We weld long steel frames in a two-shift job shop, and our fixed welding robots cannot reach whole seams. We want a six-axis arc welding arm that travels on a six metre floor track, for our own halls and for customers, about 40 a year.

1. Payload 4 kg at the wrist; reach 1.5 m from the first axis to the wrist centre. A 10 kg wire feeder rides on the upper arm.
2. Carriage travel at least 4.4 m, at 0.8 m/s or more.
3. The carriage brings along a wire drum (520 mm across, 845 mm high, 262 kg full), a power source (704 x 320 mm, 60 kg) and a torch cleaning station.
4. Torch mount to ISO 9409-1-63-4-M6. A hose package 33 mm thick must pass inside the upper arm and wrist.
5. The arm's mounting face stands 750 to 950 mm above the floor, to suit our work tables.
6. Floor strip no wider than 1.35 m. Equipment may overhang the track's rear end by 0.9 m, even in a crash.
7. Total mass, with a full drum, no more than 2.1 t.
8. The torch returns to a taught point within 0.5 mm.
9. Three-phase 400 V supply; IP40; indoors, with spatter and grinding dust. The concrete floor is uneven, and anchors are allowed.
10. On a stop or power failure every axis holds. A runaway carriage must not leave the track or shed its load. Fingers must not reach the travel drive.
11. The track needs no daily greasing.
12. A mid-priced product: cost matters, but not above uptime.

We have welding, sheet metal, machining, printing and painting in house, and regular suppliers of castings, forgings, mouldings, gears, heat treatment, electronics and standard drive parts.

The designer's answer:

**What rides, and what that costs**

The drum and power source alone weigh 322 kg. With arm, pedestal and carriage I allow 800 kg moving. If everything stood on one long plate with guide blocks near both ends, the plate would have to reach back under the drum. That adds about 680 mm and leaves 4.2 m of travel, which misses the 4.4 m. So I keep the plate at 1,000 mm and hang drum and power source behind it on an outrigger. Travel becomes 4,900 mm, and the rear overhang is 715 mm.

The outrigger stands on two 40 mm square bearers. The drum sits outside the nearer one, which therefore carries 2,570 N x 360/295 = 3.1 kN, 419 mm behind the plate's edge, or 1.3 kN m. In solid bar that is 123 MPa; in 4 mm tube it would be about 225 MPa before any jolt. The bearers are solid, and the members between them are tube.

**Six straight metres without a six metre mill**

Two beams of 200 x 100 x 8 tube lie 700 mm apart on six welded feet. With about 4.5 kN on the worst guide block, the rear one beside the drum, in the middle of a bay of 1,130 mm, a beam sags about 0.03 mm. A 100 mm square tube would sag 0.15 mm, and the arm's reach would double that at the torch. A 16 mm wall would add some 380 kg and break the mass limit.

The welded frame can be straightened to about 2 mm. Six metres is more than our mills take, so the seats for rails and rack are drilled and tapped after stress relief, and their datum faces are moulded in steel-filled epoxy under ground master bars. The bed is 3.5 mm thick, which takes up 2 mm either way. The near rail is the master and lies against 13 pins. Each foot has M20 levelling threads and anchor holes for the uneven floor.

**Driving the carriage**

A ball screw of this length would whirl at a few hundred rpm, far below what 0.8 m/s asks. A toothed belt stretches about a millimetre per metre at 1 kN. I take a helical rack, module 3, in twelve lengths, which keeps its stiffness at any length.

The pinion has 20 teeth at 10 mm pitch, so its radius is 31.8 mm. A 1.8 kW motor (5.7 N m) through 10:1 gives 5.7 x 10 x 0.92 / 0.0318 = 1.65 kN continuously and 4.9 kN at peak. That is 6 m/s² on 800 kg. At 3,000 rpm the carriage runs at 1 m/s. The peak is 157 N m at a gearbox rated for 180. The gearbox stands on a ring with wide holes, so the mesh is set by shifting it.

A lubricator feeds the four guide blocks, and a felt wheel that oils the rack. A sheet shroud encloses the mesh. Its running gaps are under 6 mm, except beside the rail, where a slot of about 15 mm stays open above the rail's seat.

**When it runs away**

Past each end of travel a safety switch trips at 10 mm, and a polyurethane buffer meets the carriage at 20 mm. At 1 m/s the carriage holds 400 J, plus what its rotor stores; the buffer is rated for 1.5 kJ. I estimate 25 kN over 55 mm. That is 31 m/s², so the drum pushes with 8.2 kN. Four posts cage it. A rear post may take this alone: 8.2 kN x 210 mm on a 40 mm solid square is 161 MPa.

**The arm, joint by joint**

The links are 160 mm forward, 590 mm up, and then 200 by 723 mm to the wrist: 160 + 590 + 750 = 1,500 mm.

Axis 2 sets the size. Stretched level, with estimated masses of 18 kg for the lower arm, 28 kg at the elbow with its feeder, 9 kg forearm, 4 kg wrist and 4 kg tool, it holds about 440 N m. The 1.8 kW motor through a 121:1 cycloidal reducer gives 5.7 x 121 x 0.78 = 538 N m, and 1,500 N m at the reducer's peak. The elbow's 750 W motor and 105:1 reducer give only 197 N m, too little here but enough for the 140 N m or so at axis 3. Axis 1 carries no gravity load. It uses the same large set as axis 2, for common spares.

The hose decides the forearm. Outside the arm it would snag and wear; inside, it needs hollow drives. Axis 4 is a hollow strain wave reducer, driven by a belt from a motor under the bore. A printed guide gives the hose 35 mm clear and the motor leads a channel of their own. At the motor's peak the belt pulls 3.81 N m / 19.1 mm = 199 N, of the 270 N it may carry. From there to the wrist the hose runs in the open beside a one-sided forearm, which leaves it room to bend at axis 5. That axis has its motor in the forearm. Axis 6 turns a hollow flange through a gear of 84 teeth. Its motor sits across the hose from the forearm, where it stays clear at every wrist angle.

Axis 5 is about as tight as axis 2: 4 kg of wrist at 0.1 m and 4 kg of tool at 0.25 m ask 14 N m, and it has 17.

**Castings, plate and print**

At 40 a year, sand casting pays for the closed, ribbed shapes, and die casting tools would not. Base and turret are grey iron, since they stay low and want stiffness. Lower arm, elbow, forearm and wrist are aluminium A356, because their weight loads axis 2.

Nine M10 screws at 38 kN hold the lower arm. Each head on bare aluminium would press with about 360 MPa. A 5 mm steel ring under all nine brings that to about 54 MPa. Friction then holds 9 x 38 kN x 0.15 x 52 mm = 2,670 N m, against the 1,500 N m peak.

The pedestal is folded 8 mm sheet between two plates that are ground after welding. It lifts the arm to 840 mm. Guards, shroud and trough are laser-cut and folded. Covers with hoods are printed in PA12, as no mould pays at this volume.

**Cables**

Supply, motor and link cables run in a steel chain of R 100 that carries its own upper run. The screened cables are 10 mm at most, and bend at ten diameters. The 13 mm mains cable bends at 7.8. As it carries 400 V, it must be a chain cable that is allowed 7.5, and I will still watch it for wear. In the arm the leads cross axes 2 and 3 in corrugated conduits and coil loosely round the hose guide at axis 4, so there they bend and do not twist.

**Putting it together, and keeping it running**

The frame is welded, relieved, drilled, levelled and bedded; then come rails, rack and carriage. The arm's base and turret are joined on the pedestal, with the screws of axis 1 reached from below through 180 mm openings. The links follow outward, then the welding equipment, and the guards last. The belt of axis 4 changes through a hatch in the elbow's back. Each brake has a guarded release button fed by an unswitched 24 V line.

**Check against the brief**

- Payload and reach: met, 4 kg and 1,500 mm, on estimated link masses and with the tool's centre no more than 0.13 m ahead of the flange. The 10 kg feeder is in the sums.
- Travel and speed: met, 4,900 mm and 1 m/s.
- Equipment carried: met.
- Flange: met. Hose: met through axes 4 and 6, where the narrowest bore is 35 mm; missed between them, where it lies open beside the forearm for about half a metre. A printed shell must enclose its straight part; at axis 5 it needs room to bend, so I ask the buyer whether it may stay open there.
- Mounting height: met, 840 mm.
- Floor strip: met, 1,200 mm wide. Overhang is 715 mm, and about 790 mm with a buffer pressed in by 55 mm.
- Mass: about 1,850 kg by estimate; to be weighed.
- Return within 0.5 mm: to be tested. Position is read at the motors only, and the flanks of rack and pinion stay as cut, not ground.
- Supply: met, 400 V. IP40: missed under the turret, elsewhere to be tested. Two motor covers have 4 mm vents, so protection there rests on the sealed motors and plugs. The bent gap of about 5 mm between base and turret has no seal either, and IP40 must keep out a 1 mm wire. It needs a sealing ring, whose drag on axis 1 has to be checked.
- Holding on a stop: all seven motors have a spring brake; their holding torque is to be tested. Staying on the track: buffers sized, to be tested. The drum's centre of mass lies above the post tops, so it may rock briefly in a full-speed crash, and the tube under it comes close to yield if it takes a rear post's load alone. A strap must hold the drum down, and that tube must be solid bar. Strapped down, the drum pushes with its 8.2 kN about 330 mm above the middle of the nearer bearer, which takes 360/295 of that moment too, or 310 MPa. So 123 + 310 = 433 MPa meet there, past the steel's yield of 345; this bearer has to be worked out again and must grow heavier.
- Fingers: missed in one place. The slot of about 15 mm between each shroud end and the rail admits a finger, and the ends need a tongue over the rail's seat. The gaps round beam and rack are under 6 mm.
- Greasing: automatic; the refill interval is to be tested.
- Cost: not costed.

One more compromise: with the arm facing along the track, the lower arm would strike the torch cleaner at -78° of axis 2. The controller must bar that zone.

The model below doesn't have these changes yet. Drum strap, outrigger, mains cable, hose shell, turret seal and shroud tongues hold up its release, and so does the buyer's answer on the hose at axis 5.

design.py (build123d, millimetres) builds the pieces and their assembly, and ends with product, the parts list, where each made piece names the folder of its shop programs. Its other words: bodies: what moves as one, the first standing still; joins: how the copies of a body hold; joints: a tree, each at 0 in the pose drawn; stops: copies that meet at the end of a range; couples: gears, screws, belts and cables; cables: drawn only; order: each copy with the way it comes from, and how far; show: about six seconds of the product at work; stands: false if it is held, hung or bolted down; mounted: what a wall, door or bench holds; in_place: wound, tied or threaded where it sits; carries: the load of its use; yearly: how many are made in a year; spec: the ratings, loads, sizes and flows of such a product; drives: what moves each axis; tools: tool points with their payload; unit: two parts of one bought reducer or screw; tolerances: datums, sizes and fits that matter, by piece. Part 1 of 6:

FILE: design.py
"""A six-axis arc welding arm (4 kg, 1.5 m reach) on a six metre floor track with a rack drive."""

import math
from dataclasses import dataclass, replace
from functools import cache

from build123d import *


# ---------------------------------------------------------------- standards
PITCH = {3: 0.5, 4: 0.7, 5: 0.8, 6: 1, 8: 1.25, 10: 1.5, 12: 1.75, 16: 2, 20: 2.5}  # ISO 261 coarse
CLEARANCE = {3: 3.4, 4: 4.5, 5: 5.5, 6: 6.6, 8: 9, 10: 11, 12: 13.5, 16: 18}
CAP_HEAD = {3: (5.5, 2.5), 4: (7, 3), 5: (8.5, 4), 6: (10, 5), 8: (13, 6), 10: (16, 8), 12: (18, 10), 16: (24, 14)}  # ISO 4762: head, key
BUTTON_HEAD = {3: (5.7, 1.65, 2), 4: (7.6, 2.2, 2.5), 5: (9.5, 2.75, 3)}  # ISO 7380: head, height, key
COUNTERSUNK = 2.24  # ISO 10642: the head over the thread
COUNTERBORE = {3: 6.5, 4: 8, 5: 10, 6: 11, 8: 15, 10: 18, 12: 20, 16: 26}
LEAD_IN = 0.8  # chamfer at the mouth of every seat
EDGE_BREAK = 0.5  # chamfer on the cut edges that a hand meets
DRAFT = 1.5  # on cast walls, unless another is given
END_DRAFT = 1.2  # on the ends of a round body that lies in the parting
STOCK = 3  # on cast faces that are machined
DRILL_POINT = math.tan(math.radians(20))  # a 140 degree point's height over its radius
WAYS = {"+x": (1, 0, 0), "-x": (-1, 0, 0), "+y": (0, 1, 0), "-y": (0, -1, 0), "+z": (0, 0, 1), "-z": (0, 0, -1)}
HERE = Location()
MIDDLE = ((0, 0),)


def facing(way, x=0, y=0, z=0):
    """A place whose own z points the given way."""
    return Plane((x, y, z), (0, 1, 0) if "x" in way else (1, 0, 0), WAYS[way]).location


def circle(pcd, count, start=0):
    return tuple((pcd / 2 * math.cos(a), pcd / 2 * math.sin(a)) for a in (math.radians(start + 360 * k / count) for k in range(count)))


def corners(width, height, x=0, y=0):
    return tuple((x + i * width / 2, y + j * height / 2) for i in (-1, 1) for j in (-1, 1))


def row(first, pitch, count, y=0):
    return tuple((first + k * pitch, y) for k in range(count))


@dataclass(frozen=True)
class Cut:
    """A machined feature. Its place's z points at the tool, and z = 0 is the finished surface.

    face, sink: take depth off above z = 0 (a sink is a counterbore or spot face). back: a face cut from behind, through the core, with a lead-in to it.
    seat, bore, groove, pocket, slot, drill, ream, tap: go depth below z = 0. A seat is a fit, with a lead-in; a slot is a pocket whose flanks fit; a groove is a ring that leaves its core standing.
    size: a rectangle in place of d (then d is twice its corner radius). core: what is open already. through: the hole breaks out."""

    kind: str
    what: str
    place: Location
    d: float
    depth: float
    points: tuple = MIDDLE
    core: float = 0
    size: tuple = ()
    through: bool = False
    countersink: float = 0

    @property
    def drilled(self):
        """How deep a tapped hole is drilled."""
        return self.depth if self.through else self.depth + 2 * PITCH[self.d]


@dataclass(frozen=True)
class Screws:
    """A set of screws. The heads bear on z = 0 of the place, and the thread begins grip below."""

    name: str
    size: int
    length: int
    grip: float
    place: Location
    points: tuple
    standard: str = "ISO4762"

    def at(self, place, name=None):
        return replace(self, place=place * self.place, name=name or self.name)

    def holes(self, sunk=0):
        spot = [Cut("sink", f"{self.name} heads", self.place, COUNTERBORE[self.size], sunk, self.points)] if sunk else []
        return spot + [Cut("drill", f"{self.name} holes", self.place, CLEARANCE[self.size], self.grip, self.points, through=True,
                           countersink=round(COUNTERSUNK * self.size, 1) * (self.standard == "ISO10642"))]

    def threads(self, through=0):
        depth = through or math.ceil(self.length - self.grip + 2 * PITCH[self.size])
        return [Cut("tap", f"{self.name} threads", self.place * Pos(0, 0, -self.grip), self.size, depth, self.points, through=bool(through))]

    def copies(self):
        return [self.place * Pos(x, y) * make_screw(self.standard, self.size, self.length) for x, y in self.points]


def seen_from(frame, cuts):
    """Cuts that are given in the product, in the coordinates of the piece that stands at frame."""
    return [replace(cut, place=frame.inverse() * cut.place) for cut in cuts]


def zero_mark(place):
    """One of the two dimples that stand in line when a joint is at zero."""
    return Cut("drill", "zero mark", place * Pos(0, 0, 0.5), 3, 1.5)


# ---------------------------------------------------------------- modelling helpers
def outline(points):
    """A polygon of (u, v), or (u, v, radius) where the corner is round."""
    if sum(a[0] * b[1] - a[1] * b[0] for a, b in zip(points, [*points[1:], points[0]])) < 0:
        points = points[::-1]
    with BuildSketch() as sketch:
        Polygon(*[p[:2] for p in points], align=None)
        for radius in sorted({p[2] for p in points if len(p) == 3}):
            fillet([v for v in sketch.vertices() if any(p[2:] == (radius,) and math.dist(p[:2], (v.X, v.Y)) < 1e-6 for p in points)], radius)
    return sketch.sketch


def rectangle(u0, u1, v0, v1, radius=0):
    return outline([(u, v, radius) if radius else (u, v) for u, v in ((u0, v0), (u1, v0), (u1, v1), (u0, v1))])


def disc(d):
    with BuildSketch() as sketch:
        Circle(d / 2)
    return sketch.sketch


def sector(radius, start, end):
    """A slice of a disc between two angles, with round corners."""
    with BuildSketch() as sketch:
        with BuildLine():
            arc = CenterArc((0, 0), radius, start, end - start)
            Polyline(arc @ 1, (0, 0), arc @ 0)
        make_face()
        fillet(sketch.vertices(), 4)
    return sketch.sketch


def two_circles(r0, r1, distance):
    """Circles at the origin and at (distance, 0), and the tangents between them."""
    slant = math.asin((r0 - r1) / distance)
    a, b = [(u + r * math.sin(slant), r * math.cos(slant)) for u, r in ((0, r0), (distance, r1))]
    with BuildSketch() as sketch:
        with BuildLine():
            Line(a, b)
            ThreePointArc(b, (distance + r1, 0), (b[0], -b[1]))
            Line((b[0], -b[1]), (a[0], -a[1]))
            ThreePointArc((a[0], -a[1]), (-r0, 0), a)
        make_face()
    return sketch.sketch


def slab(sketch, z0, z1, place=HERE, mode=Mode.ADD):
    extrude(place * Pos(0, 0, z0) * sketch, z1 - z0, dir=Plane(place).z_dir, mode=mode)


def block(x0, x1, y0, y1, z0, z1, radius=0, mode=Mode.ADD):
    slab(rectangle(x0, x1, y0, y1, radius), z0, z1, mode=mode)


def rod(d, z0, z1, place=HERE, points=MIDDLE, mode=Mode.ADD):
    with Locations([place * Pos(x, y, (z0 + z1) / 2) for x, y in points]):
        Cylinder(d / 2, abs(z1 - z0), mode=mode)


def turn(profile, place=HERE, mode=Mode.ADD):
    """Revolves a profile of (radius, z) about the z of the place."""
    revolve(place * Plane.XZ.location * outline(profile), Axis(place), mode=mode)


def ring(inner, outer, z0, z1, edge=0):
    """The profile of a ring between two diameters, with its edges broken."""
    a, b = inner / 2, outer / 2
    if not edge:
        return [(a, z0), (b, z0), (b, z1), (a, z1)]
    return [(a + edge, z0), (b - edge, z0), (b, z0 + edge), (b, z1 - edge), (b - edge, z1), (a + edge, z1), (a, z1 - edge), (a, z0 + edge)]


def turned(profile, cuts=()):
    with BuildPart() as part:
        turn(profile)
        machine(cuts)
    return part.part


def plate(sketch, thickness, cuts=(), edge=0):
    """edge: the chamfer round both faces."""
    with BuildPart() as part:
        slab(sketch, 0, thickness)
        if edge:
            chamfer(part.faces().filter_by(Plane.XY).edges(), edge)
        machine(cuts)
    return part.part


def drafted(sketch, place, ahead, back=0, edge=0, draft=DRAFT):
    """A cast body: the sketch lies in the parting and narrows both ways from it; edge rounds the far ends."""
    with BuildPart() as part:
        for reach, way in ((ahead, 1), (back, -1)):
            if reach:
                face = sketch.face() if way > 0 else -sketch.face()
                extrude(face, reach, dir=(0, 0, way), taper=draft)
        if edge:
            levels = part.faces().filter_by(Plane.XY).sort_by(Axis.Z)
            fillet([e for f, reach in ((levels[-1], ahead), (levels[0], back)) if reach > 2 * edge for e in f.edges()], edge)
    return place * part.part


def cut_tool(cut):
    """The room that one cut takes, about its own z."""
    r, h = cut.d / 2, cut.depth
    z0, z1 = (0, h) if cut.kind in ("face", "sink", "back") else (-h, 0)
    if cut.size:
        w, t = cut.size
        return Pos(0, 0, z0) * plate(rectangle(-w / 2, w / 2, -t / 2, t / 2, r), z1 - z0)
    if cut.kind == "groove":
        return turned(ring(cut.core, cut.d, z0, z1))
    wall = [(0, z0), (r, z0), (r, z1)]
    if cut.countersink:
        wall = [(0, z0), (r, z0), (r, r - cut.countersink / 2), (cut.countersink / 2, 0)]
    elif cut.kind == "seat":
        wall = [(0, z0), (r, z0), (r, -LEAD_IN), (r + LEAD_IN, 0)]
    elif cut.kind == "back":
        wall = [(0, -LEAD_IN - 1), (cut.core / 2 - 1, -LEAD_IN - 1), (cut.core / 2 + LEAD_IN, 0), (r, 0), (r, z1)]
    elif cut.kind == "tap" and not cut.through:
        minor = r - PITCH[cut.d] / 2
        wall = [(0, -cut.drilled - minor * DRILL_POINT), (minor, -cut.drilled), (minor, z0), (r, z0), (r, 0)]
    elif cut.kind == "drill" and not cut.through:
        wall = [(0, z0 - r * DRILL_POINT), (r, z0), (r, 0)]
    elif cut.kind == "ream" and not cut.through:
        wall = [(0, z0 - 1 - (r - 0.1) * DRILL_POINT), (r - 0.1, z0 - 1), (r - 0.1, z0), (r, z0), (r, 0)]
    return Solid.revolve(Face(Wire.make_polygon([(u, 0, z) for u, z in [*wall, (0, z1)]])), 360, Axis.Z)


def machine(cuts):
    """Takes the cuts out of the part that is being built."""
    tools = [cut.place * Pos(x, y) * tool for cut in cuts for tool in [cut_tool(cut).solid()] for x, y in cut.points]
    if tools:
        add(tools, mode=Mode.SUBTRACT)


def gear_outline(module, teeth, helix=0, backlash=0.08):
    """Involute teeth, 20 degrees, with a tooth on +x."""
    slant = math.cos(math.radians(helix))
    pitch_r, pressure = module * teeth / slant / 2, math.atan(math.tan(math.radians(20)) / slant)
    base, root, tip = pitch_r * math.cos(pressure), pitch_r - 1.25 * module, pitch_r + module
    involute = lambda a: math.tan(a) - a
    half = lambda r: math.pi / 2 / teeth - backlash / 2 / pitch_r + involute(pressure) - involute(math.acos(min(base / r, 1)))
    at = lambda r, a: (r * math.cos(a), r * math.sin(a))
    start, step, edges = max(base, root), 2 * math.pi / teeth, []
    radii = [start + (tip - start) * share for share in (0, 0.1, 0.3, 0.6, 1)]
    blend = 0.65 * (start - root) / root  # the angle that the root's fillet takes
    foot = [(start, half(start)), (root + 0.34 * (start - root), half(start) + 0.33 * blend), (root, half(start) + blend)]
    for middle in (k * step for k in range(teeth)):
        for side in (-1, 1):
            edges.append(Edge.make_spline([at(r, middle + side * half(r)) for r in radii]))
            if root < start:
                edges.append(Edge.make_three_point_arc(*[at(r, middle + side * a) for r, a in foot]))
        edges.append(Edge.make_three_point_arc(*[at(tip, middle + side * half(tip)) for side in (-1, 0, 1)]))
        edges.append(Edge.make_three_point_arc(at(root, middle + half(start) + blend), at(root, middle + step / 2), at(root, middle + step - half(start) - blend)))
    face = Face(Wire(edges))
    return face if face.normal_at().Z > 0 else -face


@cache
def make_screw(standard, size, length):
    r, tip = size / 2, min(0.6, 0.12 * size)
    shank = [(0, -length), (r - tip, -length), (r, tip - length), (r, 0)]
    with BuildPart() as part:
        if standard == "ISO4762":
            (head, key), height = CAP_HEAD[size], size
            turn(shank + [(head / 2, 0), (head / 2, 0.9 * size), (head / 2 - 0.09 * size, size), (0, size)])
        elif standard == "ISO4026":
            height, key = 0, size / 2
            turn(shank + [(0, 0)])
        elif standard == "ISO10642":
            head, height, key = COUNTERSUNK * size, 0, 0.6 * size
            turn(shank[:3] + [(r, r - head / 2), (head / 2, 0), (0, 0)])
        else:
            head, height, key = BUTTON_HEAD[size]
            turn(shank + [(head / 2, 0), (head / 2, 0.15 * height), (0.4 * head, 0.6 * height), (0.22 * head, height), (0, height)])
        with BuildSketch(Plane.XY.offset(height)):
            RegularPolygon(key / 2, 6, major_radius=False)
        extrude(amount=-0.55 * height or -0.44 * size, mode=Mode.SUBTRACT)
    return part.part


# ---------------------------------------------------------------- bought drive units
@dataclass(frozen=True)
class Motor:
    """An AC servo motor with a spring brake and a resolver. Origin: its flange face; the shaft points along z."""

    title: str
    grams: int
    frame: int
    length: int
    flange: int
    notch: int  # the corner reliefs for its screws
    pilot: int
    pcd: int
    screw: int
    shaft: int
    shaft_length: int
    key: int
    box: int  # how far the connector box stands out, on its own +y

    def back(self, share):
        return -round(2 * share * self.length) / 2

    @property
    def bore(self):
        return 2 * round(0.435 * self.frame)

    @property
    def journal(self):
        return self.shaft + 1

    @property
    def bearing_d(self):
        return 2 * self.journal + 4

    def screws(self, name, place, length):
        return Screws(name, self.screw, length, self.flange, place * Rot(180, 0, 0) * Pos(0, 0, self.flange), circle(self.pcd, 4, 45))

    def centre_screw(self, name="", place=HERE):
        """Holds a gear on the shaft, by its DIN 332 D centre thread."""
        return Screws(name, 6 if self.shaft > 16 else 5, 25, 14, place * Pos(0, 0, self.shaft_length + 14), MIDDLE)


LARGE_MOTOR = Motor("AC servo motor 115 frame, 400 V, 1.8 kW, 5.7 N m, with 24 V brake, resolver and shaft seal", 8600, 115, 225, 12, 20, 95, 130, 8, 19, 45, 6, 34)
ELBOW_MOTOR = Motor("AC servo motor 80 frame, 400 V, 750 W, 2.4 N m, with 24 V brake, resolver and shaft seal", 3500, 80, 150, 8, 14, 60, 90, 5, 14, 32, 5, 20)
ROLL_MOTOR = Motor("AC servo motor 60 frame, 230 V, 400 W, 1.27 N m, with 24 V brake and resolver", 1600, 60, 114, 6, 10, 50, 70, 4, 14, 30, 5, 14)
SMALL_MOTOR = Motor("AC servo motor 46 frame, 230 V, 200 W, 0.45 N m, with 24 V brake and resolver", 850, 46, 104, 5, 8, 30, 52, 3, 8, 20, 3, 11)
WRIST_MOTOR = Motor("AC servo motor 40 frame, 230 V, 100 W, 0.21 N m, with 24 V brake and resolver", 650, 40, 110, 5, 7, 30, 46, 3, 8, 25, 3, 9)


@dataclass(frozen=True)
class Reducer:
    """A reducer with its own output bearing. Origin: the mounting face of its case; the output faces along z."""

    title: str
    grams: int
    ratio: int
    flange_d: int
    flange: int
    pilot: int
    back: int  # the pilot's length
    front: int  # where the case ends
    output_d: int
    output: int  # where the output face lies
    case_screws: Screws
    output_thread: int
    output_points: tuple
    input_d: int
    input_bore: int
    input_back: int  # how far the input shaft stands behind the mounting face
    shares: tuple = (0.27, 0.41, 0.06)  # of its mass, in the case, the output and the input
    dowel_points: tuple = ()  # pin holes in the output face
    input_bearing: tuple = ()  # outer diameter and width of two shielded bearings that carry the input shaft

    def output_screws(self, name, place, length, grip):
        return Screws(name, self.output_thread, length, grip, place * Pos(0, 0, self.output + grip), self.output_points)

    def output_cuts(self):
        return [Cut("tap", "output threads", Pos(0, 0, self.output), self.output_thread, 2 * self.output_thread + 2, self.output_points, through=True)]


LARGE_REDUCER = Reducer("cycloidal reducer 121:1, 600 N m, 183 across", 8500, 121, 183, 20, 152, 22, 42, 140, 48,
                        Screws("case screw", 8, 35, 20, Pos(0, 0, 20), circle(168, 12, 15)), 10, circle(104, 9), 32, 19, 60, dowel_points=circle(104, 1, 180))
ELBOW_REDUCER = Reducer("cycloidal reducer 105:1, 410 N m, 159 across", 6000, 105, 159, 18, 128, 18, 36, 116, 42,
                        Screws("case screw", 6, 30, 18, Pos(0, 0, 18), circle(144, 12, 15)), 8, circle(92, 12, 15), 26, 14, 44)
# The open kind, whose fast shaft has shields and gaps in place of rubbing seals: warm, it drags 0.7 N m, which is 0.35 at the motor. Its screws hold the nose as well
ROLL_REDUCER = Reducer("hollow strain wave reducer size 40, 50:1, with crossed roller bearing, input without contact seals", 5400, 50, 170, 30, 140, 16, 38, 100, 46,
                       Screws("case screw", 6, 50, 36, Pos(0, 0, 36), circle(158, 8, 22.5)), 6, circle(78, 8, 22.5), 60, 46, 48, (0.66, 0.13, 0.17), input_bearing=(68, 7))
TILT_REDUCER = Reducer("hollow strain wave reducer size 17, 50:1, with crossed roller bearing", 750, 50, 80, 6, 62, 14, 13, 54, 19,
                       Screws("case screw", 3, 12, 6, Pos(0, 0, 6), circle(72, 8, 22.5)), 4, circle(40, 8)[1:], 20, 14, 48, (0.37, 0.35, 0.25))


@dataclass(frozen=True)
class Belt:
    """An HTD timing belt. back: its thickness behind the teeth; line: how far its cords lie outside the pulley; tooth: the width of a groove."""

    pitch: int
    width: int
    back: float
    line: float
    tooth: float

    def radius(self, teeth):
        return teeth * self.pitch / math.pi / 2 - self.line


# The motor's peak pulls the belt of axis 4 with 199 N, of the 270 N that it may work at
HTD_5M, HTD_3M = Belt(5, 15, 1.7, 0.57, 3), Belt(3, 8, 1.3, 0.38, 1.7)
LARGE_MOTOR_GAP, ELBOW_MOTOR_GAP = 67, 50  # from a cycloidal reducer's mounting face back to its motor's flange

# ---------------------------------------------------------------- track
TRACK = 6000
BEAM_W, BEAM_H, BEAM_R, BEAM_Y, BEAM_Z = 100, 200, 16, 350, 150
BEAM_WALL = 8
TUBE_VENT_D = 5  # in the underside of the tubes that are welded shut
CAP_T = 5
BEAM_IN, BEAM_OUT, BEAM_TOP = BEAM_Y - BEAM_W / 2, BEAM_Y + BEAM_W / 2, BEAM_Z + BEAM_H
FOOT_W, FOOT_SPAN, WEB_T, SOLE_T, CLOSER_T = 220, 1200, 12, 20, 6
FOOT_FIRST, FOOT_BAY = 130, 1130
FEET = [*(FOOT_FIRST + k * FOOT_BAY for k in range(5)), TRACK - FOOT_FIRST]  # the last bay is longer
WEB_TOP, SLOPE_TOP, DIP_Y, DIP_Z = 234, 226, 128, 122
SLOPE = math.degrees(math.atan2(SLOPE_TOP - DIP_Z, BEAM_IN - DIP_Y))
SLOPE_L = 198
FOOT_INSIDE = FOOT_W - 2 * WEB_T
STIFFENER_Y = BEAM_OUT + 5
SOLE_L = FOOT_SPAN / 2 - STIFFENER_Y + WEB_T
SOLE_HOLES_Y, ANCHOR_PITCH, ANCHOR_D, LEVELLING_M = 100, 116, 14, 20
SEAT_W, SEAT_H = 50, 16
# The welded frame is straightened within 2 and stress relieved. No mill here is as long, so the datum faces of rails and rack are moulded on the seats
# in steel-filled epoxy, under ground master bars that are levelled within 0.02; the bed is 1.5 to 5.5 thick, as the frame lies
BED_T = 3.5
RAIL_Z, RAIL_W, RAIL_H, RAIL_PITCH = BEAM_TOP + SEAT_H + BED_T, 28, 26, 80  # size 30 profile rail
BLOCK_W, BLOCK_L, BLOCK_H, BLOCK_FLANGE, BLOCK_HOLES = 90, 97, 42, 16, corners(52, 72)  # size 30 flanged ball block
MODULE, RACK_PITCH, RACK_L, RACK_SIDE, RACK_Z, LEDGE = 3, 10, 500, 29, 304, 25  # helical rack, module 3, 10 a tooth
# Each length lies against a shoulder that is moulded with its bed, in line with the master rail. A companion rack across the joint sets its pitch; the seat is then drilled and reamed through its pin holes
RACK_GAP, SHOULDER_H, RACK_JOINT, RACK_HOLES_Y, RACK_HOLE_D = 5, 8, 0.2, 10, 10
RACK_BACK = RACK_GAP - BEAM_IN
HELIX = math.degrees(math.acos(math.pi * MODULE / RACK_PITCH))
RACK_LINE = RACK_SIDE - MODULE
RACKS = [Pos(k * RACK_L, RACK_BACK, RACK_Z) for k in range(TRACK // RACK_L)]
GUARD_L = 2000  # in lengths that are butt welded, for the brake is shorter than the track
GUARD_T, GUARD_R, GUARD_LOW, GUARD_TOP, GUARD_IN, GUARD_LIP, GUARD_PITCH = 2, 2, 236, 455, 334, 14, 500
TROUGH_X, TROUGH_L, TROUGH_Y, TROUGH_W, TROUGH_H, TROUGH_T = 20, 1790, -54, 144, 40, 2  # chain trough, on four feet, behind the near guard
TROUGH_Z = DIP_Z + CLOSER_T
TROUGHS = [Pos(TROUGH_X + k * TROUGH_L, TROUGH_Y, TROUGH_Z) for k in range(2)]
CHAIN_H, CHAIN_W, CHAIN_INSIDE, CHAIN_FIXED_X = 48, 130, 120, 2800  # a steel chain of R 100, which carries its upper run of 2,570 by itself
# Past each end of the stroke a switch trips, then a buffer takes the 475 J of a carriage at full speed in 55 mm, at 25 kN
STROKE, TRIP, OVERRUN = 4900, 10, 20
STRIKER_X, STRIKER_LOW, STOP_BAR, STOP_Z, STOP_L = 500, 198, 80, 192, 150
BUFFER_D, BUFFER_L, BUFFER_Y, BUFFER_M = 80, 80, -190, 12
STOP_GAP = STOP_BAR + OVERRUN + BUFFER_L
STOPS_X = (STRIKER_X - STOP_GAP, STRIKER_X + STROKE + STOP_GAP)
SIDES = [Pos(TRACK / 2, 0, 0) * Rot(0, 0, angle) for angle in (180, 0)]  # near, far

RAIL_FOOT, RACK_FOOT = 14, 20  # under their screws' heads
RAIL_SCREWS = Screws("Rail screw", 8, 30, RAIL_FOOT + BED_T, Pos(0, 0, RAIL_FOOT), row((RAIL_PITCH - TRACK) / 2, RAIL_PITCH, TRACK // RAIL_PITCH))
RACK_SCREWS = Screws("Rack screw", 8, 35, RACK_FOOT + BED_T, Pos(0, RACK_HOLES_Y, RACK_FOOT), row(62.5, 125, 4))
GUARD_SCREWS = Screws("Guard screw", 5, 10, GUARD_T, facing("+y", 0, BEAM_OUT + GUARD_T, 290), row((GUARD_PITCH - TRACK) / 2, GUARD_PITCH, TRACK // GUARD_PITCH), "ISO7380")
BEAM_PLACE = Pos(0, BEAM_Y, BEAM_Z + BEAM_H / 2)
RAIL_PLACE = Pos(0, BEAM_Y, RAIL_Z)
PIN_D, RACK_PIN_L, RAIL_PIN_L, PIN_SUNK = 6, 35, 20, 16  # ISO 2338
RACK_PINS = row(125, 250, 2, RACK_HOLES_Y)
RAIL_PINS = row(-36 * RAIL_PITCH, 6 * RAIL_PITCH, 13, (RAIL_W + PIN_D) / 2)  # the near rail, the master, is pushed against them; the carriage aligns the far one

# ---------------------------------------------------------------- carriage
PLATE_X, PLATE_L, PLATE_W, PLATE_T = 505, 1000, 794, 24
PLATE_Z = RAIL_Z + BLOCK_H
DECK = PLATE_Z + PLATE_T
NOTCH_L, NOTCH_Y = 80, 330  # the rear corners pass the guards' gussets when a buffer gives
BLOCKS = [Pos(x, y, RAIL_Z) * Rot(0, 0, angle) for x, angle in ((135, 0), (943, 180)) for y in (-BEAM_Y, BEAM_Y)]  # their oil ports face each other
ACCESS_D = 180  # through carriage and pedestal to the screws and the drain hose of axis 1
PLATE_STOCK = 0.5  # ground off each face of the carriage plate and both ends of the welded pedestal, for the mill is too small
DOWEL_D, DOWEL_L, PEDESTAL_DOWELS = 12, 30, ((-255, 85), (255, -85))  # ISO 2338; reamed through carriage plate and pedestal while they are bolted together
PEDESTAL_X, FLANGE_L, FLANGE_W, FLANGE_T, FLANGE_R, PEDESTAL_TOP = 655, 700, 510, 19.5, 10, 840
BOX_L, BOX_W, BOX_R = 580, 410, 20
BOX_T = 8
BOX_H = PEDESTAL_TOP - DECK - 2 * FLANGE_T
PINION_TEETH, PINION_W, PINION_BORE, PINION_KEY = 20, 31, 32, 10
PINION_R = PINION_TEETH * RACK_PITCH / math.pi / 2
DRIVE_X, DRIVE_Y = 195, RACK_BACK + RACK_LINE + PINION_R
PINION_Z = RACK_Z + (RACK_SIDE - PINION_W) / 2
MOUNT_D, MOUNT_T, GEARBOX_NOSE, GEARBOX_D, GEARBOX_H, TRACK_RATIO = 148, 15, 90, 110, 178, 10
PINION_SHAFT_END = 1  # the shaft stops this far inside the pinion
SPACER_L, WASHER_D, WASHER_T = 24, 44, 8
GEARBOX = Pos(DRIVE_X, DRIVE_Y, DECK + MOUNT_T)
TRACK_MOTOR = facing("-z", DRIVE_X, DRIVE_Y, DECK + MOUNT_T + GEARBOX_H) * Rot(0, 0, 180)
FELT_TEETH, FELT_W, FELT_BORE, FELT_X, OIL_INLET, OIL_OUTLET = 18, 28, 12, 95, 44, 18  # felt wheel that oils the rack
FELT_R = FELT_TEETH * RACK_PITCH / math.pi / 2
FELT_Y = RACK_BACK + RACK_LINE + FELT_R
# The lubricator feeds a distributor, and that meters the oil to the four blocks and the felt wheel through tubes that are clipped under the plate
OILER, DISTRIBUTOR, DISTRIBUTOR_SIZE = facing("-z", 300, -170, PLATE_Z), facing("-z", 330, -270, PLATE_Z), (30, 60, 20)
OIL_TUBE_D, OIL_DROP, OIL_PITCH, OIL_CROSS_X, OIL_FAR_Y, NOZZLE_L = 4, 7, 14, 565, 300, 10
BLOCK_PORT = facing("+x", BLOCK_L / 2, 0, BLOCK_H - OIL_DROP)
DISTRIBUTOR_OUTLETS = [facing(way, side * DISTRIBUTOR_SIZE[0] / 2, k * OIL_PITCH, OIL_DROP) for way, side, lanes in (("+x", 1, (-1, 0, 1)), ("-x", -1, (-1, 1))) for k in lanes]
DISTRIBUTOR_INLET = Pos(0, -6, DISTRIBUTOR_SIZE[2])
TUBE_CLIPS = [facing("-z", x, y, PLATE_Z) * Rot(0, 0, angle) for x, y, angle in (
    (470, DISTRIBUTOR.position.Y + OIL_PITCH / 2, 0), (690, DISTRIBUTOR.position.Y - 1.5 * OIL_PITCH, 0), (OIL_CROSS_X, -125, 90), (OIL_CROSS_X, 230, 90),
    (400, OIL_FAR_Y - OIL_PITCH / 2, 0), (700, OIL_FAR_Y - OIL_PITCH / 2, 0))]
SHROUD_X, SHROUD_L, SHROUD_Y, SHROUD_LOW, SHROUD_LIP, SHROUD_T, SHROUD_GAP = 54, 194, -188, 279, 26, 2, 4  # round the pinion and the felt wheel
STAND_X, STAND_Y, STAND_SIDE, STAND_TOP, STAND_T, TUBE, TUBE_WALL, TUBE_R = 170, -203, 250, 1088, 8, 40, 4, 6
LEGS = corners(STAND_SIDE - TUBE, STAND_SIDE - TUBE, STAND_X, STAND_Y)
LEG_L, STAND_FOOT_L = STAND_TOP - DECK - 2 * STAND_T, 36
STAND_FEET = [Pos(x, y, DECK) * Rot(0, 0, angle) for (x, y), angle in zip(LEGS, (90, -90, 0, -90))]
CLEANER = Pos(168, -250, STAND_TOP)
BEARERS_Y, BEARER_X, CROSS_X = (-50, 245), (-715, 240), (-610, -160)
CROSS_L = BEARERS_Y[1] - BEARERS_Y[0] - TUBE
RUNNER_Y, RUNNER_L = -165, CROSS_X[1] - CROSS_X[0] - TUBE  # under the drum
FRAME_TOP = DECK + TUBE
DRUM_X, DRUM_Y, DRUM_D, DRUM_H = -414, -115, 520, 845
POST, POST_H = 30, 210
POSTS = ((CROSS_X[1], DRUM_Y - 132), (CROSS_X[1], DRUM_Y + 132))
# Four posts cage the drum: no gap is over 502. Either rear post takes the 8.2 kN of a buffer stop alone, at 160 MPa
REAR_POSTS = tuple((DRUM_X - (DRUM_D + TUBE) / 2, y) for y in (BEARERS_Y[0], RUNNER_Y))
STUB_L = CROSS_X[0] - TUBE / 2 - BEARER_X[0]
SOURCE_X, SOURCE_Y, SOURCE_L, SOURCE_W, SOURCE_H, SHELF_T = -266, 315, 704, 320, 772, 6
SHELF = Pos(SOURCE_X, SOURCE_Y, FRAME_TOP)
# The junction box stands behind the pedestal with its lid to the far side; each cable enters it by a gland that closes on its sheath
JUNCTION, JUNCTION_L, JUNCTION_W, JUNCTION_H, JUNCTION_T = Pos(200, 150, DECK), 200, 120, 260, 3
JUNCTION_LID, JUNCTION_BACK = (JUNCTION * facing("+y", 0, side * JUNCTION_W / 2, JUNCTION_H / 2) for side in (1, -1))
# From the chain: (4G1.5)C to the track's motor and motors 1 and 2; (7G0.75)C to motors 3 and 4, and to 5 and 6; 24 V; the link. Then the two switches and the earth lead.
BOX_CABLES, LANE_PITCH, GLAND_PITCH, FLOOR_WINDOW = (10, 10, 10, 10, 10, 9, 8, 4.6, 4.6, 3), 11, 26, (82, 112)
FLOOR_GLANDS = [(((k % 3 - 1) * GLAND_PITCH, (min(k, 8) - 4) * LANE_PITCH), d) for k, d in enumerate(BOX_CABLES)]
PASSING_CABLES = ((90, 13), (75, 8), (64, 8))  # lane and diameter of the power source's mains and control cable, and of the air hose
CHAIN_END_T, CHAIN_PAD_T, CHAIN_HEADROOM = 4, 12, 30  # a spacer leaves room under the plate for the chain's camber of 25
CHAIN_SPACER = facing("-z", 420, TROUGH_Y, PLATE_Z)
CHAIN_ENDS = [Pos(CHAIN_FIXED_X, TROUGH_Y, TROUGH_Z + TROUGH_T), CHAIN_SPACER * Pos(0, 0, CHAIN_HEADROOM)]

BLOCK_SCREWS = Screws("Block screw", 10, 25, 12, Pos(0, 0, PLATE_Z + 12), tuple((b.position.X + x, b.position.Y + y) for b in BLOCKS for x, y in BLOCK_HOLES))  # tightened on the rails
PEDESTAL_SCREWS = Screws("Pedestal screw", 16, 40, PLATE_T, facing("-z", PEDESTAL_X, 0, PLATE_Z), corners(510, 340) + ((0, -170), (0, 170)))  # from below
MOUNT_SCREWS = Screws("Mount screw", 8, 30, MOUNT_T, GEARBOX, circle(130, 4))
GEARBOX_SCREWS = Screws("Gearbox screw", 6, 20, 8, GEARBOX * facing("-z", z=-8), circle(103, 4, 45))
PINION_SCREW = Screws("Pinion screw", 12, 30, WASHER_T + PINION_SHAFT_END, facing("-z", DRIVE_X, DRIVE_Y, PINION_Z - WASHER_T), MIDDLE)
SHAFT_THREAD = seen_from(GEARBOX, [replace(PINION_SCREW.threads()[0], depth=28)])  # the gearbox's centre hole, DIN 332 M12
TRACK_MOTOR_SCREWS = LARGE_MOTOR.screws("Track motor screw", TRACK_MOTOR, 25)
STRIKER_SCREWS = Screws("Striker screw", 12, 40, PLATE_T, Pos(STRIKER_X, BUFFER_Y, DECK), corners(56, 56), "ISO10642")  # under the pedestal
SWITCH_SIDE, SWITCH_T, SWITCH_GAP, SWITCH_BAR_T = 40, 26, 8, 6  # each looks down on the top of its stop block
SWITCH_LEAD = 10  # a switch trips when the block's edge is still this far from its middle
SWITCH_X = STOP_GAP - STOP_BAR / 2 - TRIP - SWITCH_LEAD
SWITCH_BAR = facing("-y", STRIKER_X, BUFFER_Y - STOP_BAR / 2, STOP_Z + STOP_BAR + SWITCH_GAP + SWITCH_SIDE / 2)
SWITCHES = [SWITCH_BAR * facing("-z", side * SWITCH_X) for side in (-1, 1)]
SWITCH_SCREWS = Screws("Switch screw", 4, 20, 14, Pos(0, 0, 14), ((-12, 0), (12, 0)))
SWITCH_BAR_SCREWS = Screws("Switch bar screw", 6, 14, SWITCH_BAR_T, SWITCH_BAR * Pos(0, 0, SWITCH_BAR_T), ((-25, 0), (25, 0)))
SHROUD_SCREWS = Screws("Shroud screw", 6, 10, SHROUD_T, facing("-z", SHROUD_X + SHROUD_L / 2, SHROUD_Y + SHROUD_LIP / 2 + 1, PLATE_Z - SHROUD_T), ((-76, 0), (76, 0)))
DISTRIBUTOR_SCREWS = Screws("Distributor screw", 5, 30, DISTRIBUTOR_SIZE[2], DISTRIBUTOR * Pos(0, 0, DISTRIBUTOR_SIZE[2]), ((0, -24), (0, 24)))
TUBE_CLIP_SCREW = Screws("Tube clip screw", 4, 20, 11, Pos(0, 0, 11), MIDDLE)
STAND_SCREWS = Screws("Stand screw", 10, 25, STAND_T, Pos(0, 0, DECK + STAND_T), tuple(tuple((f * Pos(STAND_FOOT_L, 0)).position)[:2] for f in STAND_FEET))
CLEANER_SCREWS = Screws("Cleaner screw", 6, 14, 6, CLEANER * Pos(0, 0, 6), ((-38, 86), (38, 86), (-62, -50), (-62, 50)))
BEARER_SCREWS = Screws("Bearer screw", 12, 60, TUBE, Pos(0, 0, FRAME_TOP), tuple((x, y) for x in (115, 215) for y in BEARERS_Y))
SOURCE_SCREWS = Screws("Source screw", 8, 20, SHELF_T, SHELF * facing("-z"), corners(440, 240, -60))
JUNCTION_SCREWS = Screws("Junction screw", 6, 35, PLATE_T, JUNCTION * facing("-z", z=-PLATE_T), corners(JUNCTION_L - 20, JUNCTION_W - 40))  # from below, into blind bosses
JUNCTION_LID_SCREWS = Screws("Junction lid screw", 4, 12, JUNCTION_T, JUNCTION_LID * Pos(0, 0, JUNCTION_T), corners(JUNCTION_L - 14, JUNCTION_H - 110), "ISO7380")
CHAIN_SCREWS = Screws("Chain screw", 6, 16, CHAIN_END_T + TROUGH_T, Pos(0, 0, CHAIN_END_T), ((18, -44), (18, 44)))
CHAIN_SPACER_SCREWS = replace(CHAIN_SCREWS.at(CHAIN_ENDS[1], "Chain spacer screw"), length=50, grip=CHAIN_END_T + CHAIN_HEADROOM)

# ---------------------------------------------------------------- arm: axes
SHOULDER_X, SHOULDER_Z, LOWER_LINK, ELBOW_RISE, FORE_LINK, WRIST_LINK = 160, 453, 590, 200, 723, 200
TURRET_Z = 185  # where the turret sits on its reducer
BASE = Pos(758, 0, PEDESTAL_TOP)
TURRET = BASE * Pos(0, 0, TURRET_Z)
LOWER = BASE * Pos(SHOULDER_X, 0, SHOULDER_Z)
ELBOW = LOWER * Pos(0, 0, LOWER_LINK)
FORE = ELBOW * Pos(0, 0, ELBOW_RISE)
WRIST = FORE * Pos(FORE_LINK, 0, 0)

# base
FOOT_SIDE, FOOT_T, FOOT_R, BASE_PARTING, FOOT_RELIEF, FOOT_BAY_L = 356, 30, 28, 15, 7, 210
DRUM_R, DRUM_SHOULDER, DRUM_RIM_R, DRUM_TOP = 168, 183, 147, 215
BASE_WALL, BASE_FLOOR = 7, 16  # the floor carries the tilting moment from the boss to the foot
NECK_W, NECK_TOP = 230, 120
REAR_BOX, REAR_W, REAR_TOP, REAR_STEP, LID_T = (-392, -206), 290, 162, -300, 8
PORT_W, PORT_Z, PORT_T = 220, (84, 146), 3  # connector window and its plate
PORT = BASE * facing("-x", REAR_BOX[0] + 5.5, 0, sum(PORT_Z) / 2)
STOP_PIN_R, STOP_PIN_D, STOP_PIN_M = 186, 28, 16
# turret
DECK_R, DECK_TOP, SKIRT_LOW, HUB_R, HUB_LOW, SPIGOT_R, TURRET_WALL = 215, 65, 12, 143, 34, 99, 9
BARREL_R, SHOULDER_Y, BARREL_END, CHEEK_Y = 100, -74, 35, 70
AXIS_2_Z = SHOULDER_Z - TURRET_Z
GLAND_LEADS = ((-5, 2.5, 8), (-3, -6, 4), (5, 2.5, 8), (3, -6, 4))  # where the leads of motors 1 and 2 lie in the deck's gland, and their diameters
CONDUIT_R, CONDUIT_ANGLE = 122, 150  # where the leads of axes 3 to 6 leave the deck
PAD_L, PAD_W, PAD_T, PAD_Y = 60, 44, 16, -106  # buffer plates at the two hard stops of axis 2
SHOULDER_STOPS, FLANK_TAPER = ((153, 185, 64), (-93, 105, 68)), 3  # the angle of each stop, and the height and half width at which the arm's flank meets it
# lower arm: (height, half width) of its shaft
ARM_INNER, ARM_PARTING, ARM_EDGE, ARM_CROWN, ARM_WALL = -100, -109, -160, -168, 9
ARM_ROWS = ((20, 73), (120, 67), (220, 62), (320, 59), (420, 58))
ARM_NECK, ARM_HUBS_R = 52, (88, 78)
ARM_WINDOWS, ARM_WINDOW_W, ARM_WINDOW_H, ARM_PAD_Y = (230, 370), 52, 70, -98
ARM_BOSSES = ((-36, 228), (36, 228), (-40, 404), (40, 404))
# The nine screws of axis 2 (12.9, 38 kN each) bear on a steel ring: 55 MPa on the casting, and 2,670 N m before the face slips; a dowel clocks it
SHOULDER_WALL, PRESSURE_RING_D, PRESSURE_RING_T, SHOULDER_DOWEL = 19, (78, 124), 5, (10, 28, 11)  # the dowel's diameter, its length, and how far it goes into the reducer
DOWEL_SLOT = (12, SHOULDER_DOWEL[0] + 0.04)  # it points at the axis, so the dowel only clocks the arm and the pilot alone centres it
# elbow housing
ELBOW_Y, ELBOW_NEAR, ELBOW_FAR, ELBOW_FRONT, ELBOW_TOP, ELBOW_WALL = -82, -47, 54, 126, 132, 7
ROLL_R, ROLL_REAR, ROLL_SEAT = 86, 96, 152
ROLL_FRONT = ROLL_SEAT + ROLL_REDUCER.flange
BELT_HATCH, BELT_WAY, BELT_WAY_END = 86, 66, 121  # the belt goes on and off through the barrel's back, over the hose guide and the unplugged leads
ROLL_CENTRES, ROLL_BELT_X, ROLL_PULLEYS = 118.5, 103.5, (48, 24)  # 420-5M belt
MOTOR_PLATE_T, MOTOR_WAY_D, BELT_SLOT, PULLEY_HUB = 8, 46, 4, (26, 10)  # both belts are tensioned by sliding their motors in slots
ROLL_MOTOR_X = ELBOW_FRONT + MOTOR_PLATE_T
VENT_W = 4
ELBOW_BUFFERS = ((-104, 46), (103, 49))  # they meet the lower arm's lug at -109 and +83 degrees
NOSE_END, NOSE_R, TUBE_START, TUBE_END, ROLL_TUBE_R, ROLL_TUBE_BORE, ROLL_SEAL_D = 220, 66, 222, 333, 64, 92, 110
# forearm: (x, inner face, half height) of its beam
COLLAR_R, COLLAR_END, COLLAR_SEAM, HOSE_D = 67, 357, 3, 45
FORE_ROWS = ((TUBE_END - 2 * STOCK, 36, 53), (COLLAR_END + 8, 40, 53), (400, 45, 53), (480, 45, 51), (560, 45, 49), (612, 45, 47), (652, 45, 40), (700, 45, 39))
FORE_SIDE, FORE_STEP, FORE_RIM, FORE_FLOOR, END_R, END_Y, SIDE_COVER_H = 100, 556, 76, 50, 52, 40, 17
BEVEL_X, BEVEL_Y, BEVEL_SIDE, BEVEL_IN = 612.3, 75, 32, 40  # right-angle gearbox of axis 5
TILT_SEAT_Y, TILT_BELT_Y, TILT_PULLEYS, BELT_COVER_Y, COVER_T = 54, 92, (48, 30), 112, 2.5  # 339-3M belt
# wrist
WRIST_HUB_R, WRIST_Y, GEAR_CASE, GEAR_CASE_R = 50, (18, 38), (158, 190), (55, 40)
WRIST_TEETH, WRIST_MODULE, WRIST_GEAR_X, WRIST_GEAR_W, WRIST_PLANET_RATIO = (84, 34), 1, 181, 8, 20
WRIST_CENTRES = WRIST_MODULE * sum(WRIST_TEETH) / 2
# The gearbox shifts in its seat until the mesh is free of play at its tightest; its screws lie beside the pinion. What is left, 0.02, is 1.6 arcmin at the flange.
WRIST_BACKLASH, MESH_SHIFT, GEAR_ROOM = 0.01, 0.25, 10
WRIST_BEARING, WRIST_BEARING_X, BEARING_PROUD = (50, 66, 8), 166, 0.1  # thin crossed roller bearing; it stands proud of its seat, so the ring clamps it
# The drive of axis 6 lies across the hose from the forearm, where its whole length stays clear at every angle of axis 5.
PLANET_X, PLANET_L, PLANET_SIDE, PLANET_PILOT, PLANET_SHAFT = 163, 58, 42, 26, 10
NUT_D, NUT_L, NUT_THREAD, NUT_PITCH, NUT_EDGE, NUT_SLOT = 55, 7, 48, 1, 0.3, (4, 2)  # clamps the inner ring of the bearing
FLANGE_D, FLANGE_BORE, TOOL_PCD = 80, 40, 63  # ISO 9409-1-63-4-M6
FLANGE_SEAL_D, GEAR_COVER_T = 88, 4
LEAD_TUBE_D, LEAD_TUBE_BORE, LEAD_TUBE_COLLAR = 13, 10.8, (28, 2)

# where the drives sit
REDUCER_1 = TURRET * facing("-z")
REDUCER_2 = LOWER * facing("-y", y=SHOULDER_Y)
REDUCER_3 = ELBOW * facing("-y", y=ELBOW_Y)
REDUCER_4 = FORE * facing("+x", ROLL_SEAT)
REDUCER_5 = WRIST * facing("-y", y=TILT_SEAT_Y)
MOTOR_1 = REDUCER_1 * Pos(0, 0, -LARGE_MOTOR_GAP) * Rot(0, 0, 180)
MOTOR_2 = REDUCER_2 * Pos(0, 0, -LARGE_MOTOR_GAP) * Rot(0, 0, 180)
MOTOR_3 = REDUCER_3 * Pos(0, 0, -ELBOW_MOTOR_GAP)
MOTOR_4 = FORE * facing("-x", ROLL_MOTOR_X, 0, -ROLL_CENTRES) * Rot(0, 0, -90)
MOTOR_PLATE = FORE * facing("+x", ELBOW_FRONT, 0, -ROLL_CENTRES)
BEVEL = FORE * facing("+y", BEVEL_X, BEVEL_Y)
MOTOR_5 = FORE * facing("+x", BEVEL_X - BEVEL_IN, BEVEL_Y)
PLANET = WRIST * facing("+x", PLANET_X, -WRIST_CENTRES)
MOTOR_6 = PLANET * Pos(0, 0, -PLANET_L) * Rot(0, 0, 180)
AXIS_6 = WRIST * facing("+x")
GEAR_AXIS = AXIS_6 * Rot(0, 0, 180)  # its x points at the pinion

# zero marks: on the fixed and on the moving link of each joint
ZERO_MARKS = {joint: [zero_mark(place) for place in pair] for joint, pair in {
    "track": (Pos(PLATE_X + PLATE_L / 2, BEAM_Y - 20, RAIL_Z - BED_T), facing("+x", PLATE_X + PLATE_L / 2, BEAM_Y - 20, PLATE_Z + 6)),
    1: (BASE * facing("+y", 0, DRUM_RIM_R + 6, DRUM_TOP - 10) * Rot(30, 0, 0), TURRET * facing("+y", 0, HUB_R, HUB_LOW + 8)),
    2: (LOWER * facing("+x", BARREL_R - 1.3, SHOULDER_Y + 6), LOWER * facing("+x", ARM_HUBS_R[0], ARM_PARTING - 5)),
    3: (ELBOW * Pos(0, ARM_PARTING - 5, ARM_HUBS_R[1]), ELBOW * Pos(0, ELBOW_Y + 6, 80)),
    4: (FORE * Pos(NOSE_END - 6, 0, NOSE_R), FORE * Pos(TUBE_START + 6, 0, ROLL_TUBE_R)),
    5: (WRIST * Pos(0, END_Y + 5, END_R), WRIST * Pos(0, WRIST_Y[1] - 5, WRIST_HUB_R)),
    6: (AXIS_6 * Pos(0, FLANGE_SEAL_D / 2 + 5, GEAR_CASE[1] + GEAR_COVER_T), AXIS_6 * Pos(0, FLANGE_D / 2 - 4, WRIST_LINK))}.items()}

# the arm's screws
BASE_SCREWS = Screws("Base screw", 16, 45, 26, BASE * Pos(0, 0, 26), corners(300, 300))
LID_SCREWS = Screws("Lid screw", 5, 16, 4, BASE * Pos(sum(REAR_BOX) / 2, 0, REAR_TOP + 4), corners(154, 258), "ISO7380")
PORT_SCREWS = Screws("Port screw", 5, 10, PORT_T, PORT * Pos(0, 0, PORT_T), corners(PORT_W + 18, 64), "ISO7380")

CASE_SCREWS = [reducer.case_screws.at(place, f"Axis {n} case screw") for n, (reducer, place) in enumerate(
    ((LARGE_REDUCER, REDUCER_1), (LARGE_REDUCER, REDUCER_2), (ELBOW_REDUCER, REDUCER_3), (ROLL_REDUCER, REDUCER_4), (TILT_REDUCER, REDUCER_5)), 1)]
OUTPUT_SCREWS = [LARGE_REDUCER.output_screws("Axis 1 output screw", REDUCER_1, 35, 19), LARGE_REDUCER.output_screws("Axis 2 output screw", REDUCER_2, 40, SHOULDER_WALL + PRESSURE_RING_T),
                 ELBOW_REDUCER.output_screws("Axis 3 output screw", REDUCER_3, 45, 32), ROLL_REDUCER.output_screws("Axis 4 output screw", REDUCER_4, 25, 14),
                 TILT_REDUCER.output_screws("Axis 5 output screw", REDUCER_5, 20, 12)]
MOTOR_SCREWS = [motor.screws(f"Motor {n} screw", place, length) for n, (motor, place, length) in enumerate(
    ((LARGE_MOTOR, MOTOR_1, 25), (LARGE_MOTOR, MOTOR_2, 25), (ELBOW_MOTOR, MOTOR_3, 16), (ROLL_MOTOR, MOTOR_4, 12), (SMALL_MOTOR, MOTOR_5, 10), (WRIST_MOTOR, MOTOR_6, 10)), 1)]
INPUT_SCREWS = [motor.centre_screw(f"Input {n} screw", place) for n, (motor, place) in enumerate(((LARGE_MOTOR, MOTOR_1), (LARGE_MOTOR, MOTOR_2), (ELBOW_MOTOR, MOTOR_3)), 1)]
HUB_SCREWS = [Screws(name, size, length, 0, place * facing("+y", 0, motor.shaft / 2 + length, z), MIDDLE, "ISO4026") for name, size, length, motor, place, z in (
    ("Track hub screw", 6, 10, LARGE_MOTOR, TRACK_MOTOR, 19), ("Bevel hub screw", 3, 3, SMALL_MOTOR, MOTOR_5, 12), ("Wrist hub screw", 3, 3, WRIST_MOTOR, MOTOR_6, 14))]  # on the gearboxes' keyed inputs
ARM_COVER, ARM_COVER_T = LOWER * facing("+y", 0, ARM_PAD_Y, sum(ARM_WINDOWS) / 2), 6
ARM_COVER_SCREWS = Screws("Arm cover screw", 5, 16, ARM_COVER_T, ARM_COVER * Pos(0, 0, ARM_COVER_T), corners(70, 216) + ((-35, 0), (35, 0)), "ISO7380")
ELBOW_COVER_SCREWS = Screws("Elbow cover screw", 4, 12, 3, ELBOW * facing("+y", y=ELBOW_FAR + 3), ((-63, 0), (0, 63), (114, 4), (104, -112), (20, -121), (-52, -96)), "ISO7380")
ROLL_COVER_SCREWS = Screws("Roll cover screw", 4, 10, 3, ELBOW * facing("+x", ELBOW_FRONT + 3, 0, 37), ((-16, 0), (16, 0)), "ISO7380")
ROLL_EAR_ANGLE, ROLL_EAR_X = -39, 15
ROLL_EAR_SCREW = Screws("Roll ear screw", 4, 10, 3, FORE * facing("+x", ELBOW_FRONT + ROLL_EAR_X) * Rot(0, 0, ROLL_EAR_ANGLE) * facing("+x", ROLL_R + 3), MIDDLE, "ISO7380")
MOTOR_PLATE_SCREWS = Screws("Motor plate screw", 5, 16, MOTOR_PLATE_T, MOTOR_PLATE * Pos(0, 0, MOTOR_PLATE_T), ((-37, 20), (38, 21), (0, -40)))
HATCH_T, HATCH_PLUG = 4, 2
HATCH_SCREWS = Screws("Hatch screw", 4, 12, HATCH_T, FORE * facing("-x", ROLL_REAR - 1 - HATCH_T), ((-52, 0), (0, -52), (52, 0)))
HOSE_GUIDE_SCREWS = Screws("Hose guide screw", 3, 10, HATCH_T + HATCH_PLUG, HATCH_SCREWS.place, ((-28, 0), (28, 0)))
COLLAR_SCREWS = Screws("Collar screw", 6, 35, COLLAR_END - TUBE_END, FORE * facing("+x", COLLAR_END), circle(110, 10)[2:9])
SIDE_COVER_SCREWS = Screws("Side cover screw", 4, 12, 3, FORE * facing("+y", y=FORE_SIDE + 3), tuple((x, s * z) for x, z in ((350, 44), (448, 44), (544, 42)) for s in (-1, 1)), "ISO7380")
BELT_COVER_SCREWS = Screws("Belt cover screw", 3, 12, 4, FORE * facing("+y", y=FORE_RIM + 4), ((590, -41), (590, 41), (FORE_LINK + 18, -42), (FORE_LINK + 18, 42)))
BEVEL_SCREWS = Screws("Bevel box screw", 4, 16, 10, BEVEL * facing("-z", z=-BEVEL_SIDE / 2 - 10), corners(22, 22))
PLANET_SCREWS = Screws("Planet screw", 3, 16, 10, PLANET * Pos(0, 0, 10), circle(50, 4, 45))
CLAMP_SCREWS = Screws("Clamp screw", 3, 10, 3, AXIS_6 * Pos(0, 0, WRIST_BEARING_X + WRIST_BEARING[2] + 3), circle(73, 6, 30), "ISO7380")
GEAR_COVER_SCREWS = Screws("Gear cover screw", 3, 10, GEAR_COVER_T, GEAR_AXIS * Pos(0, 0, GEAR_CASE[1] + GEAR_COVER_T), circle(101, 6)[1:] + ((WRIST_CENTRES, -34), (WRIST_CENTRES + 34, 0), (WRIST_CENTRES, 34)), "ISO7380")
WRIST_COVER_SCREWS = Screws("Wrist cover screw", 3, 10, 3, WRIST * facing("+y", y=WRIST_Y[1] + 3), corners(50, 58, 126), "ISO7380")
HOOD_SCREWS = Screws("Hood screw", 3, 8, 3, GEAR_AXIS * Pos(WRIST_CENTRES, 0, PLANET_X - 3) * Rot(180, 0, 0), ((30, 0), (0, 30)), "ISO7380")

# measurement boards: one in the base, one in the carriage's junction box
BOARD_L, BOARD_W, BOARD_T, BOARD_HOLES, STANDOFF_H = 150, 72, 1.6, corners(140, 62), 10
BOARDS = [BASE * Pos(-342, 0, BASE_PARTING + BASE_WALL + STANDOFF_H) * Rot(0, 0, 90), JUNCTION_BACK * Pos(-19, -84, 8 + STANDOFF_H)]
BOARD_SCREWS = Screws("Board screw", 3, 6, BOARD_T, Pos(0, 0, BOARD_T), BOARD_HOLES)
BATTERIES = [BASE * Pos(-274, 70, BASE_FLOOR), JUNCTION_BACK * Pos(78, -82, 12)]
BATTERY_SCREWS = Screws("Battery screw", 4, 10, 3, Pos(0, 0, 3), ((0, -36), (0, 36)))
BASE_DOWELS, BASE_DOWEL_DEPTH = ((-85, 160), (85, -160)), 14  # seen from below
BASE_SLOT = (DOWEL_D + 1, DOWEL_D + 0.04)  # for the second dowel; it points at the first, so their distance needn't match the pedestal's
BASE_SLOT_PLACE = facing("-z") * Plane(BASE_DOWELS[1], Vector(BASE_DOWELS[0]) - Vector(BASE_DOWELS[1]), WAYS["+z"]).location
POWER_SOCKET, SIGNAL_SOCKET = PORT * Pos(52, 0, PORT_T), PORT * Pos(-26, 0, PORT_T)
POWER_HOOD, POWER_CUTOUT, SIGNAL_D = (93, 43), (82, 35), 23  # a rectangular connector of size 16 B, and a round M23
POWER_SCREWS = Screws("Power socket screw", 4, 8, 4, POWER_SOCKET * Pos(0, 0, 4), corners(103, 32))
SOCKET_SCREWS = Screws("Socket screw", 3, 6, 3, SIGNAL_SOCKET * Pos(0, 0, 3), corners(26, 26))
BUTTONS, BUTTON_D = row(-59, -20, 3, 13) + row(-59, -20, 3, -13), 12  # one for each brake of the arm
TRACK_BUTTON = JUNCTION * Pos(-70, 20, JUNCTION_H)
FELT_SCREW = Screws("Felt screw", 6, 12, 1.6, facing("-z", FELT_X, FELT_Y, RACK_Z - 1.6), MIDDLE)

# earth points on bare metal of frame, carriage, base and lower arm; cable clamps under the carriage and in the base
LUG_T, CLAMP_W, CLAMP_H, CLAMP_BORE = 1, 58, 42, 30  # DIN 3015 group 4
EARTHS = [CHAIN_ENDS[0] * Pos(44, -26), facing("-z", JUNCTION.position.X - GLAND_PITCH, 262, PLATE_Z) * Rot(0, 0, 90), BASE * Pos(-236, -80, BASE_FLOOR) * Rot(0, 0, 180), ARM_COVER * Pos(0, 0, ARM_COVER_T) * Rot(0, 0, -90)]
EARTH_SCREW = Screws("Earth screw", 6, 10, LUG_T, Pos(0, 0, LUG_T), MIDDLE)
ARM_EARTH_SCREW = Screws("Arm earth screw", 6, 16, LUG_T + ARM_COVER_T, EARTHS[3] * Pos(0, 0, LUG_T), MIDDLE)  # through the cover into the casting
CABLE_CLAMP = BASE * Pos(-232, 0, BASE_FLOOR)
CABLE_CLAMP_SCREWS = Screws("Cable clamp screw", 6, 50, CLAMP_H, Pos(0, 0, CLAMP_H), ((0, -20), (0, 20)))
CLAMP_BAR, CLAMP_BAR_DROP = facing("-z", 350, 0, PLATE_Z), 42
LANES = [*((JUNCTION.position.Y + y, d) for (_, y), d in FLOOR_GLANDS[:-1]), *PASSING_CABLES]
CLAMP_BAR_SCREWS = Screws("Clamp bar screw", 6, 60, CLAMP_BAR_DROP + 10, CLAMP_BAR * Pos(0, 0, CLAMP_BAR_DROP + 10), ((0, -50), (0, -208)))

# The harness crosses axes 2 and 3 in two corrugated conduits; a holder at each end grips the conduit and the leads
CONDUIT_D, HOLDER_BORE, HOLDER_H, ELBOW_PAD_X = 25, 22, 24, -80
ELBOW_CABLE_IN, ROLL_CABLE = (28, 84), (37.5, 58)  # y and z in the rear wall, and in the front
ROLL_CABLE_D, ROLL_LEADS = 14, ((-2.6, 5), (3.1, 4))  # the hole for the leads of motor 4, and their places and diameters in its seal
LEAD_SEAL = ELBOW * facing("+x", ELBOW_FRONT, *ROLL_CABLE)
# The leads of motors 5 and 6 part at a connector on the elbow's drafted top, behind the barrel
UPPER_SOCKET, UPPER_SOCKET_D, UPPER_OUTLET = ELBOW * Pos(0, 0, ELBOW_TOP) * Rot(-DRAFT, 0, 0) * Pos(8, 22), 24, (40, 0, 38)
UPPER_SOCKET_SCREWS = Screws("Upper socket screw", 3, 10, 3, UPPER_SOCKET * Pos(0, 0, 3), corners(28, 28))
ARM_WAYS = tuple((0, sum(ARM_WINDOWS) / 2 - z) for z in ARM_WINDOWS)
HOLDERS = [TURRET * Rot(0, 0, CONDUIT_ANGLE) * Pos(CONDUIT_R, 0, DECK_TOP - 0.5) * Rot(0, 0, 90 - CONDUIT_ANGLE), *(ARM_COVER * Pos(*way, ARM_COVER_T) for way in ARM_WAYS),
           ELBOW * Pos(ELBOW_PAD_X, 0, 0) * Rot(0, 0, -DRAFT) * facing("-x", 0, *ELBOW_CABLE_IN) * Rot(0, 0, 90)]
HOLDER_SCREWS = Screws("Holder screw", 4, 12, 4, Pos(0, 0, 4), ((-21, 0), (21, 0)))
TURRET_GLAND = TURRET * Pos(-56, 110, DECK_TOP - 1)

# Each cycloidal reducer is filled beside its motor and drained at its output; a hose leads the drain of axis 1 to a plug under the carriage
GREASE_INLETS = [motor * facing("-z", x) for motor, x in ((MOTOR_1, 66), (MOTOR_2, -66), (MOTOR_3, 48))]
GREASE_DRAINS = [facing("-z", BASE.position.X + 104, 0, PLATE_Z), LOWER * facing("-y", y=-143), ELBOW * facing("-y", y=-174)]
DRAIN_FITTINGS = [REDUCER_1 * Pos(0, 0, LARGE_REDUCER.output + 22), GREASE_DRAINS[0] * facing("-z", z=-PLATE_T)]


# ---------------------------------------------------------------- the arm's castings
# Each is its skin, less its cored rooms, less what the mill takes off.
SIDE_VIEW = facing("-y")  # sketches in x and z


def lying(body, u0, u1, v0, v1, place, reach):
    """A round body whose axis lies in the parting, with its flat ends drafted: what is inside the rectangle, drawn out both ways."""
    with BuildPart() as part:
        add(body)
        add(drafted(rectangle(u0, u1, v0, v1), place, reach, reach, draft=END_DRAFT), mode=Mode.INTERSECT)
    return part.part


def drum(radius, z0, z1, place=HERE):
    return place * turned([(0, z0), (radius, z0), (radius, z1), (0, z1)])


def slots(screws, along, width, depth):
    """Slots for a set of screws, along x (0) or y (1) of its place."""
    return Cut("pocket", f"{screws.name} slots", screws.place, width - 0.2, depth, screws.points, size=(width + BELT_SLOT * (1 - along), width + BELT_SLOT * along))


BOSS_TOP = TURRET_Z - LARGE_REDUCER.output  # the boss inside the base that carries axis 1
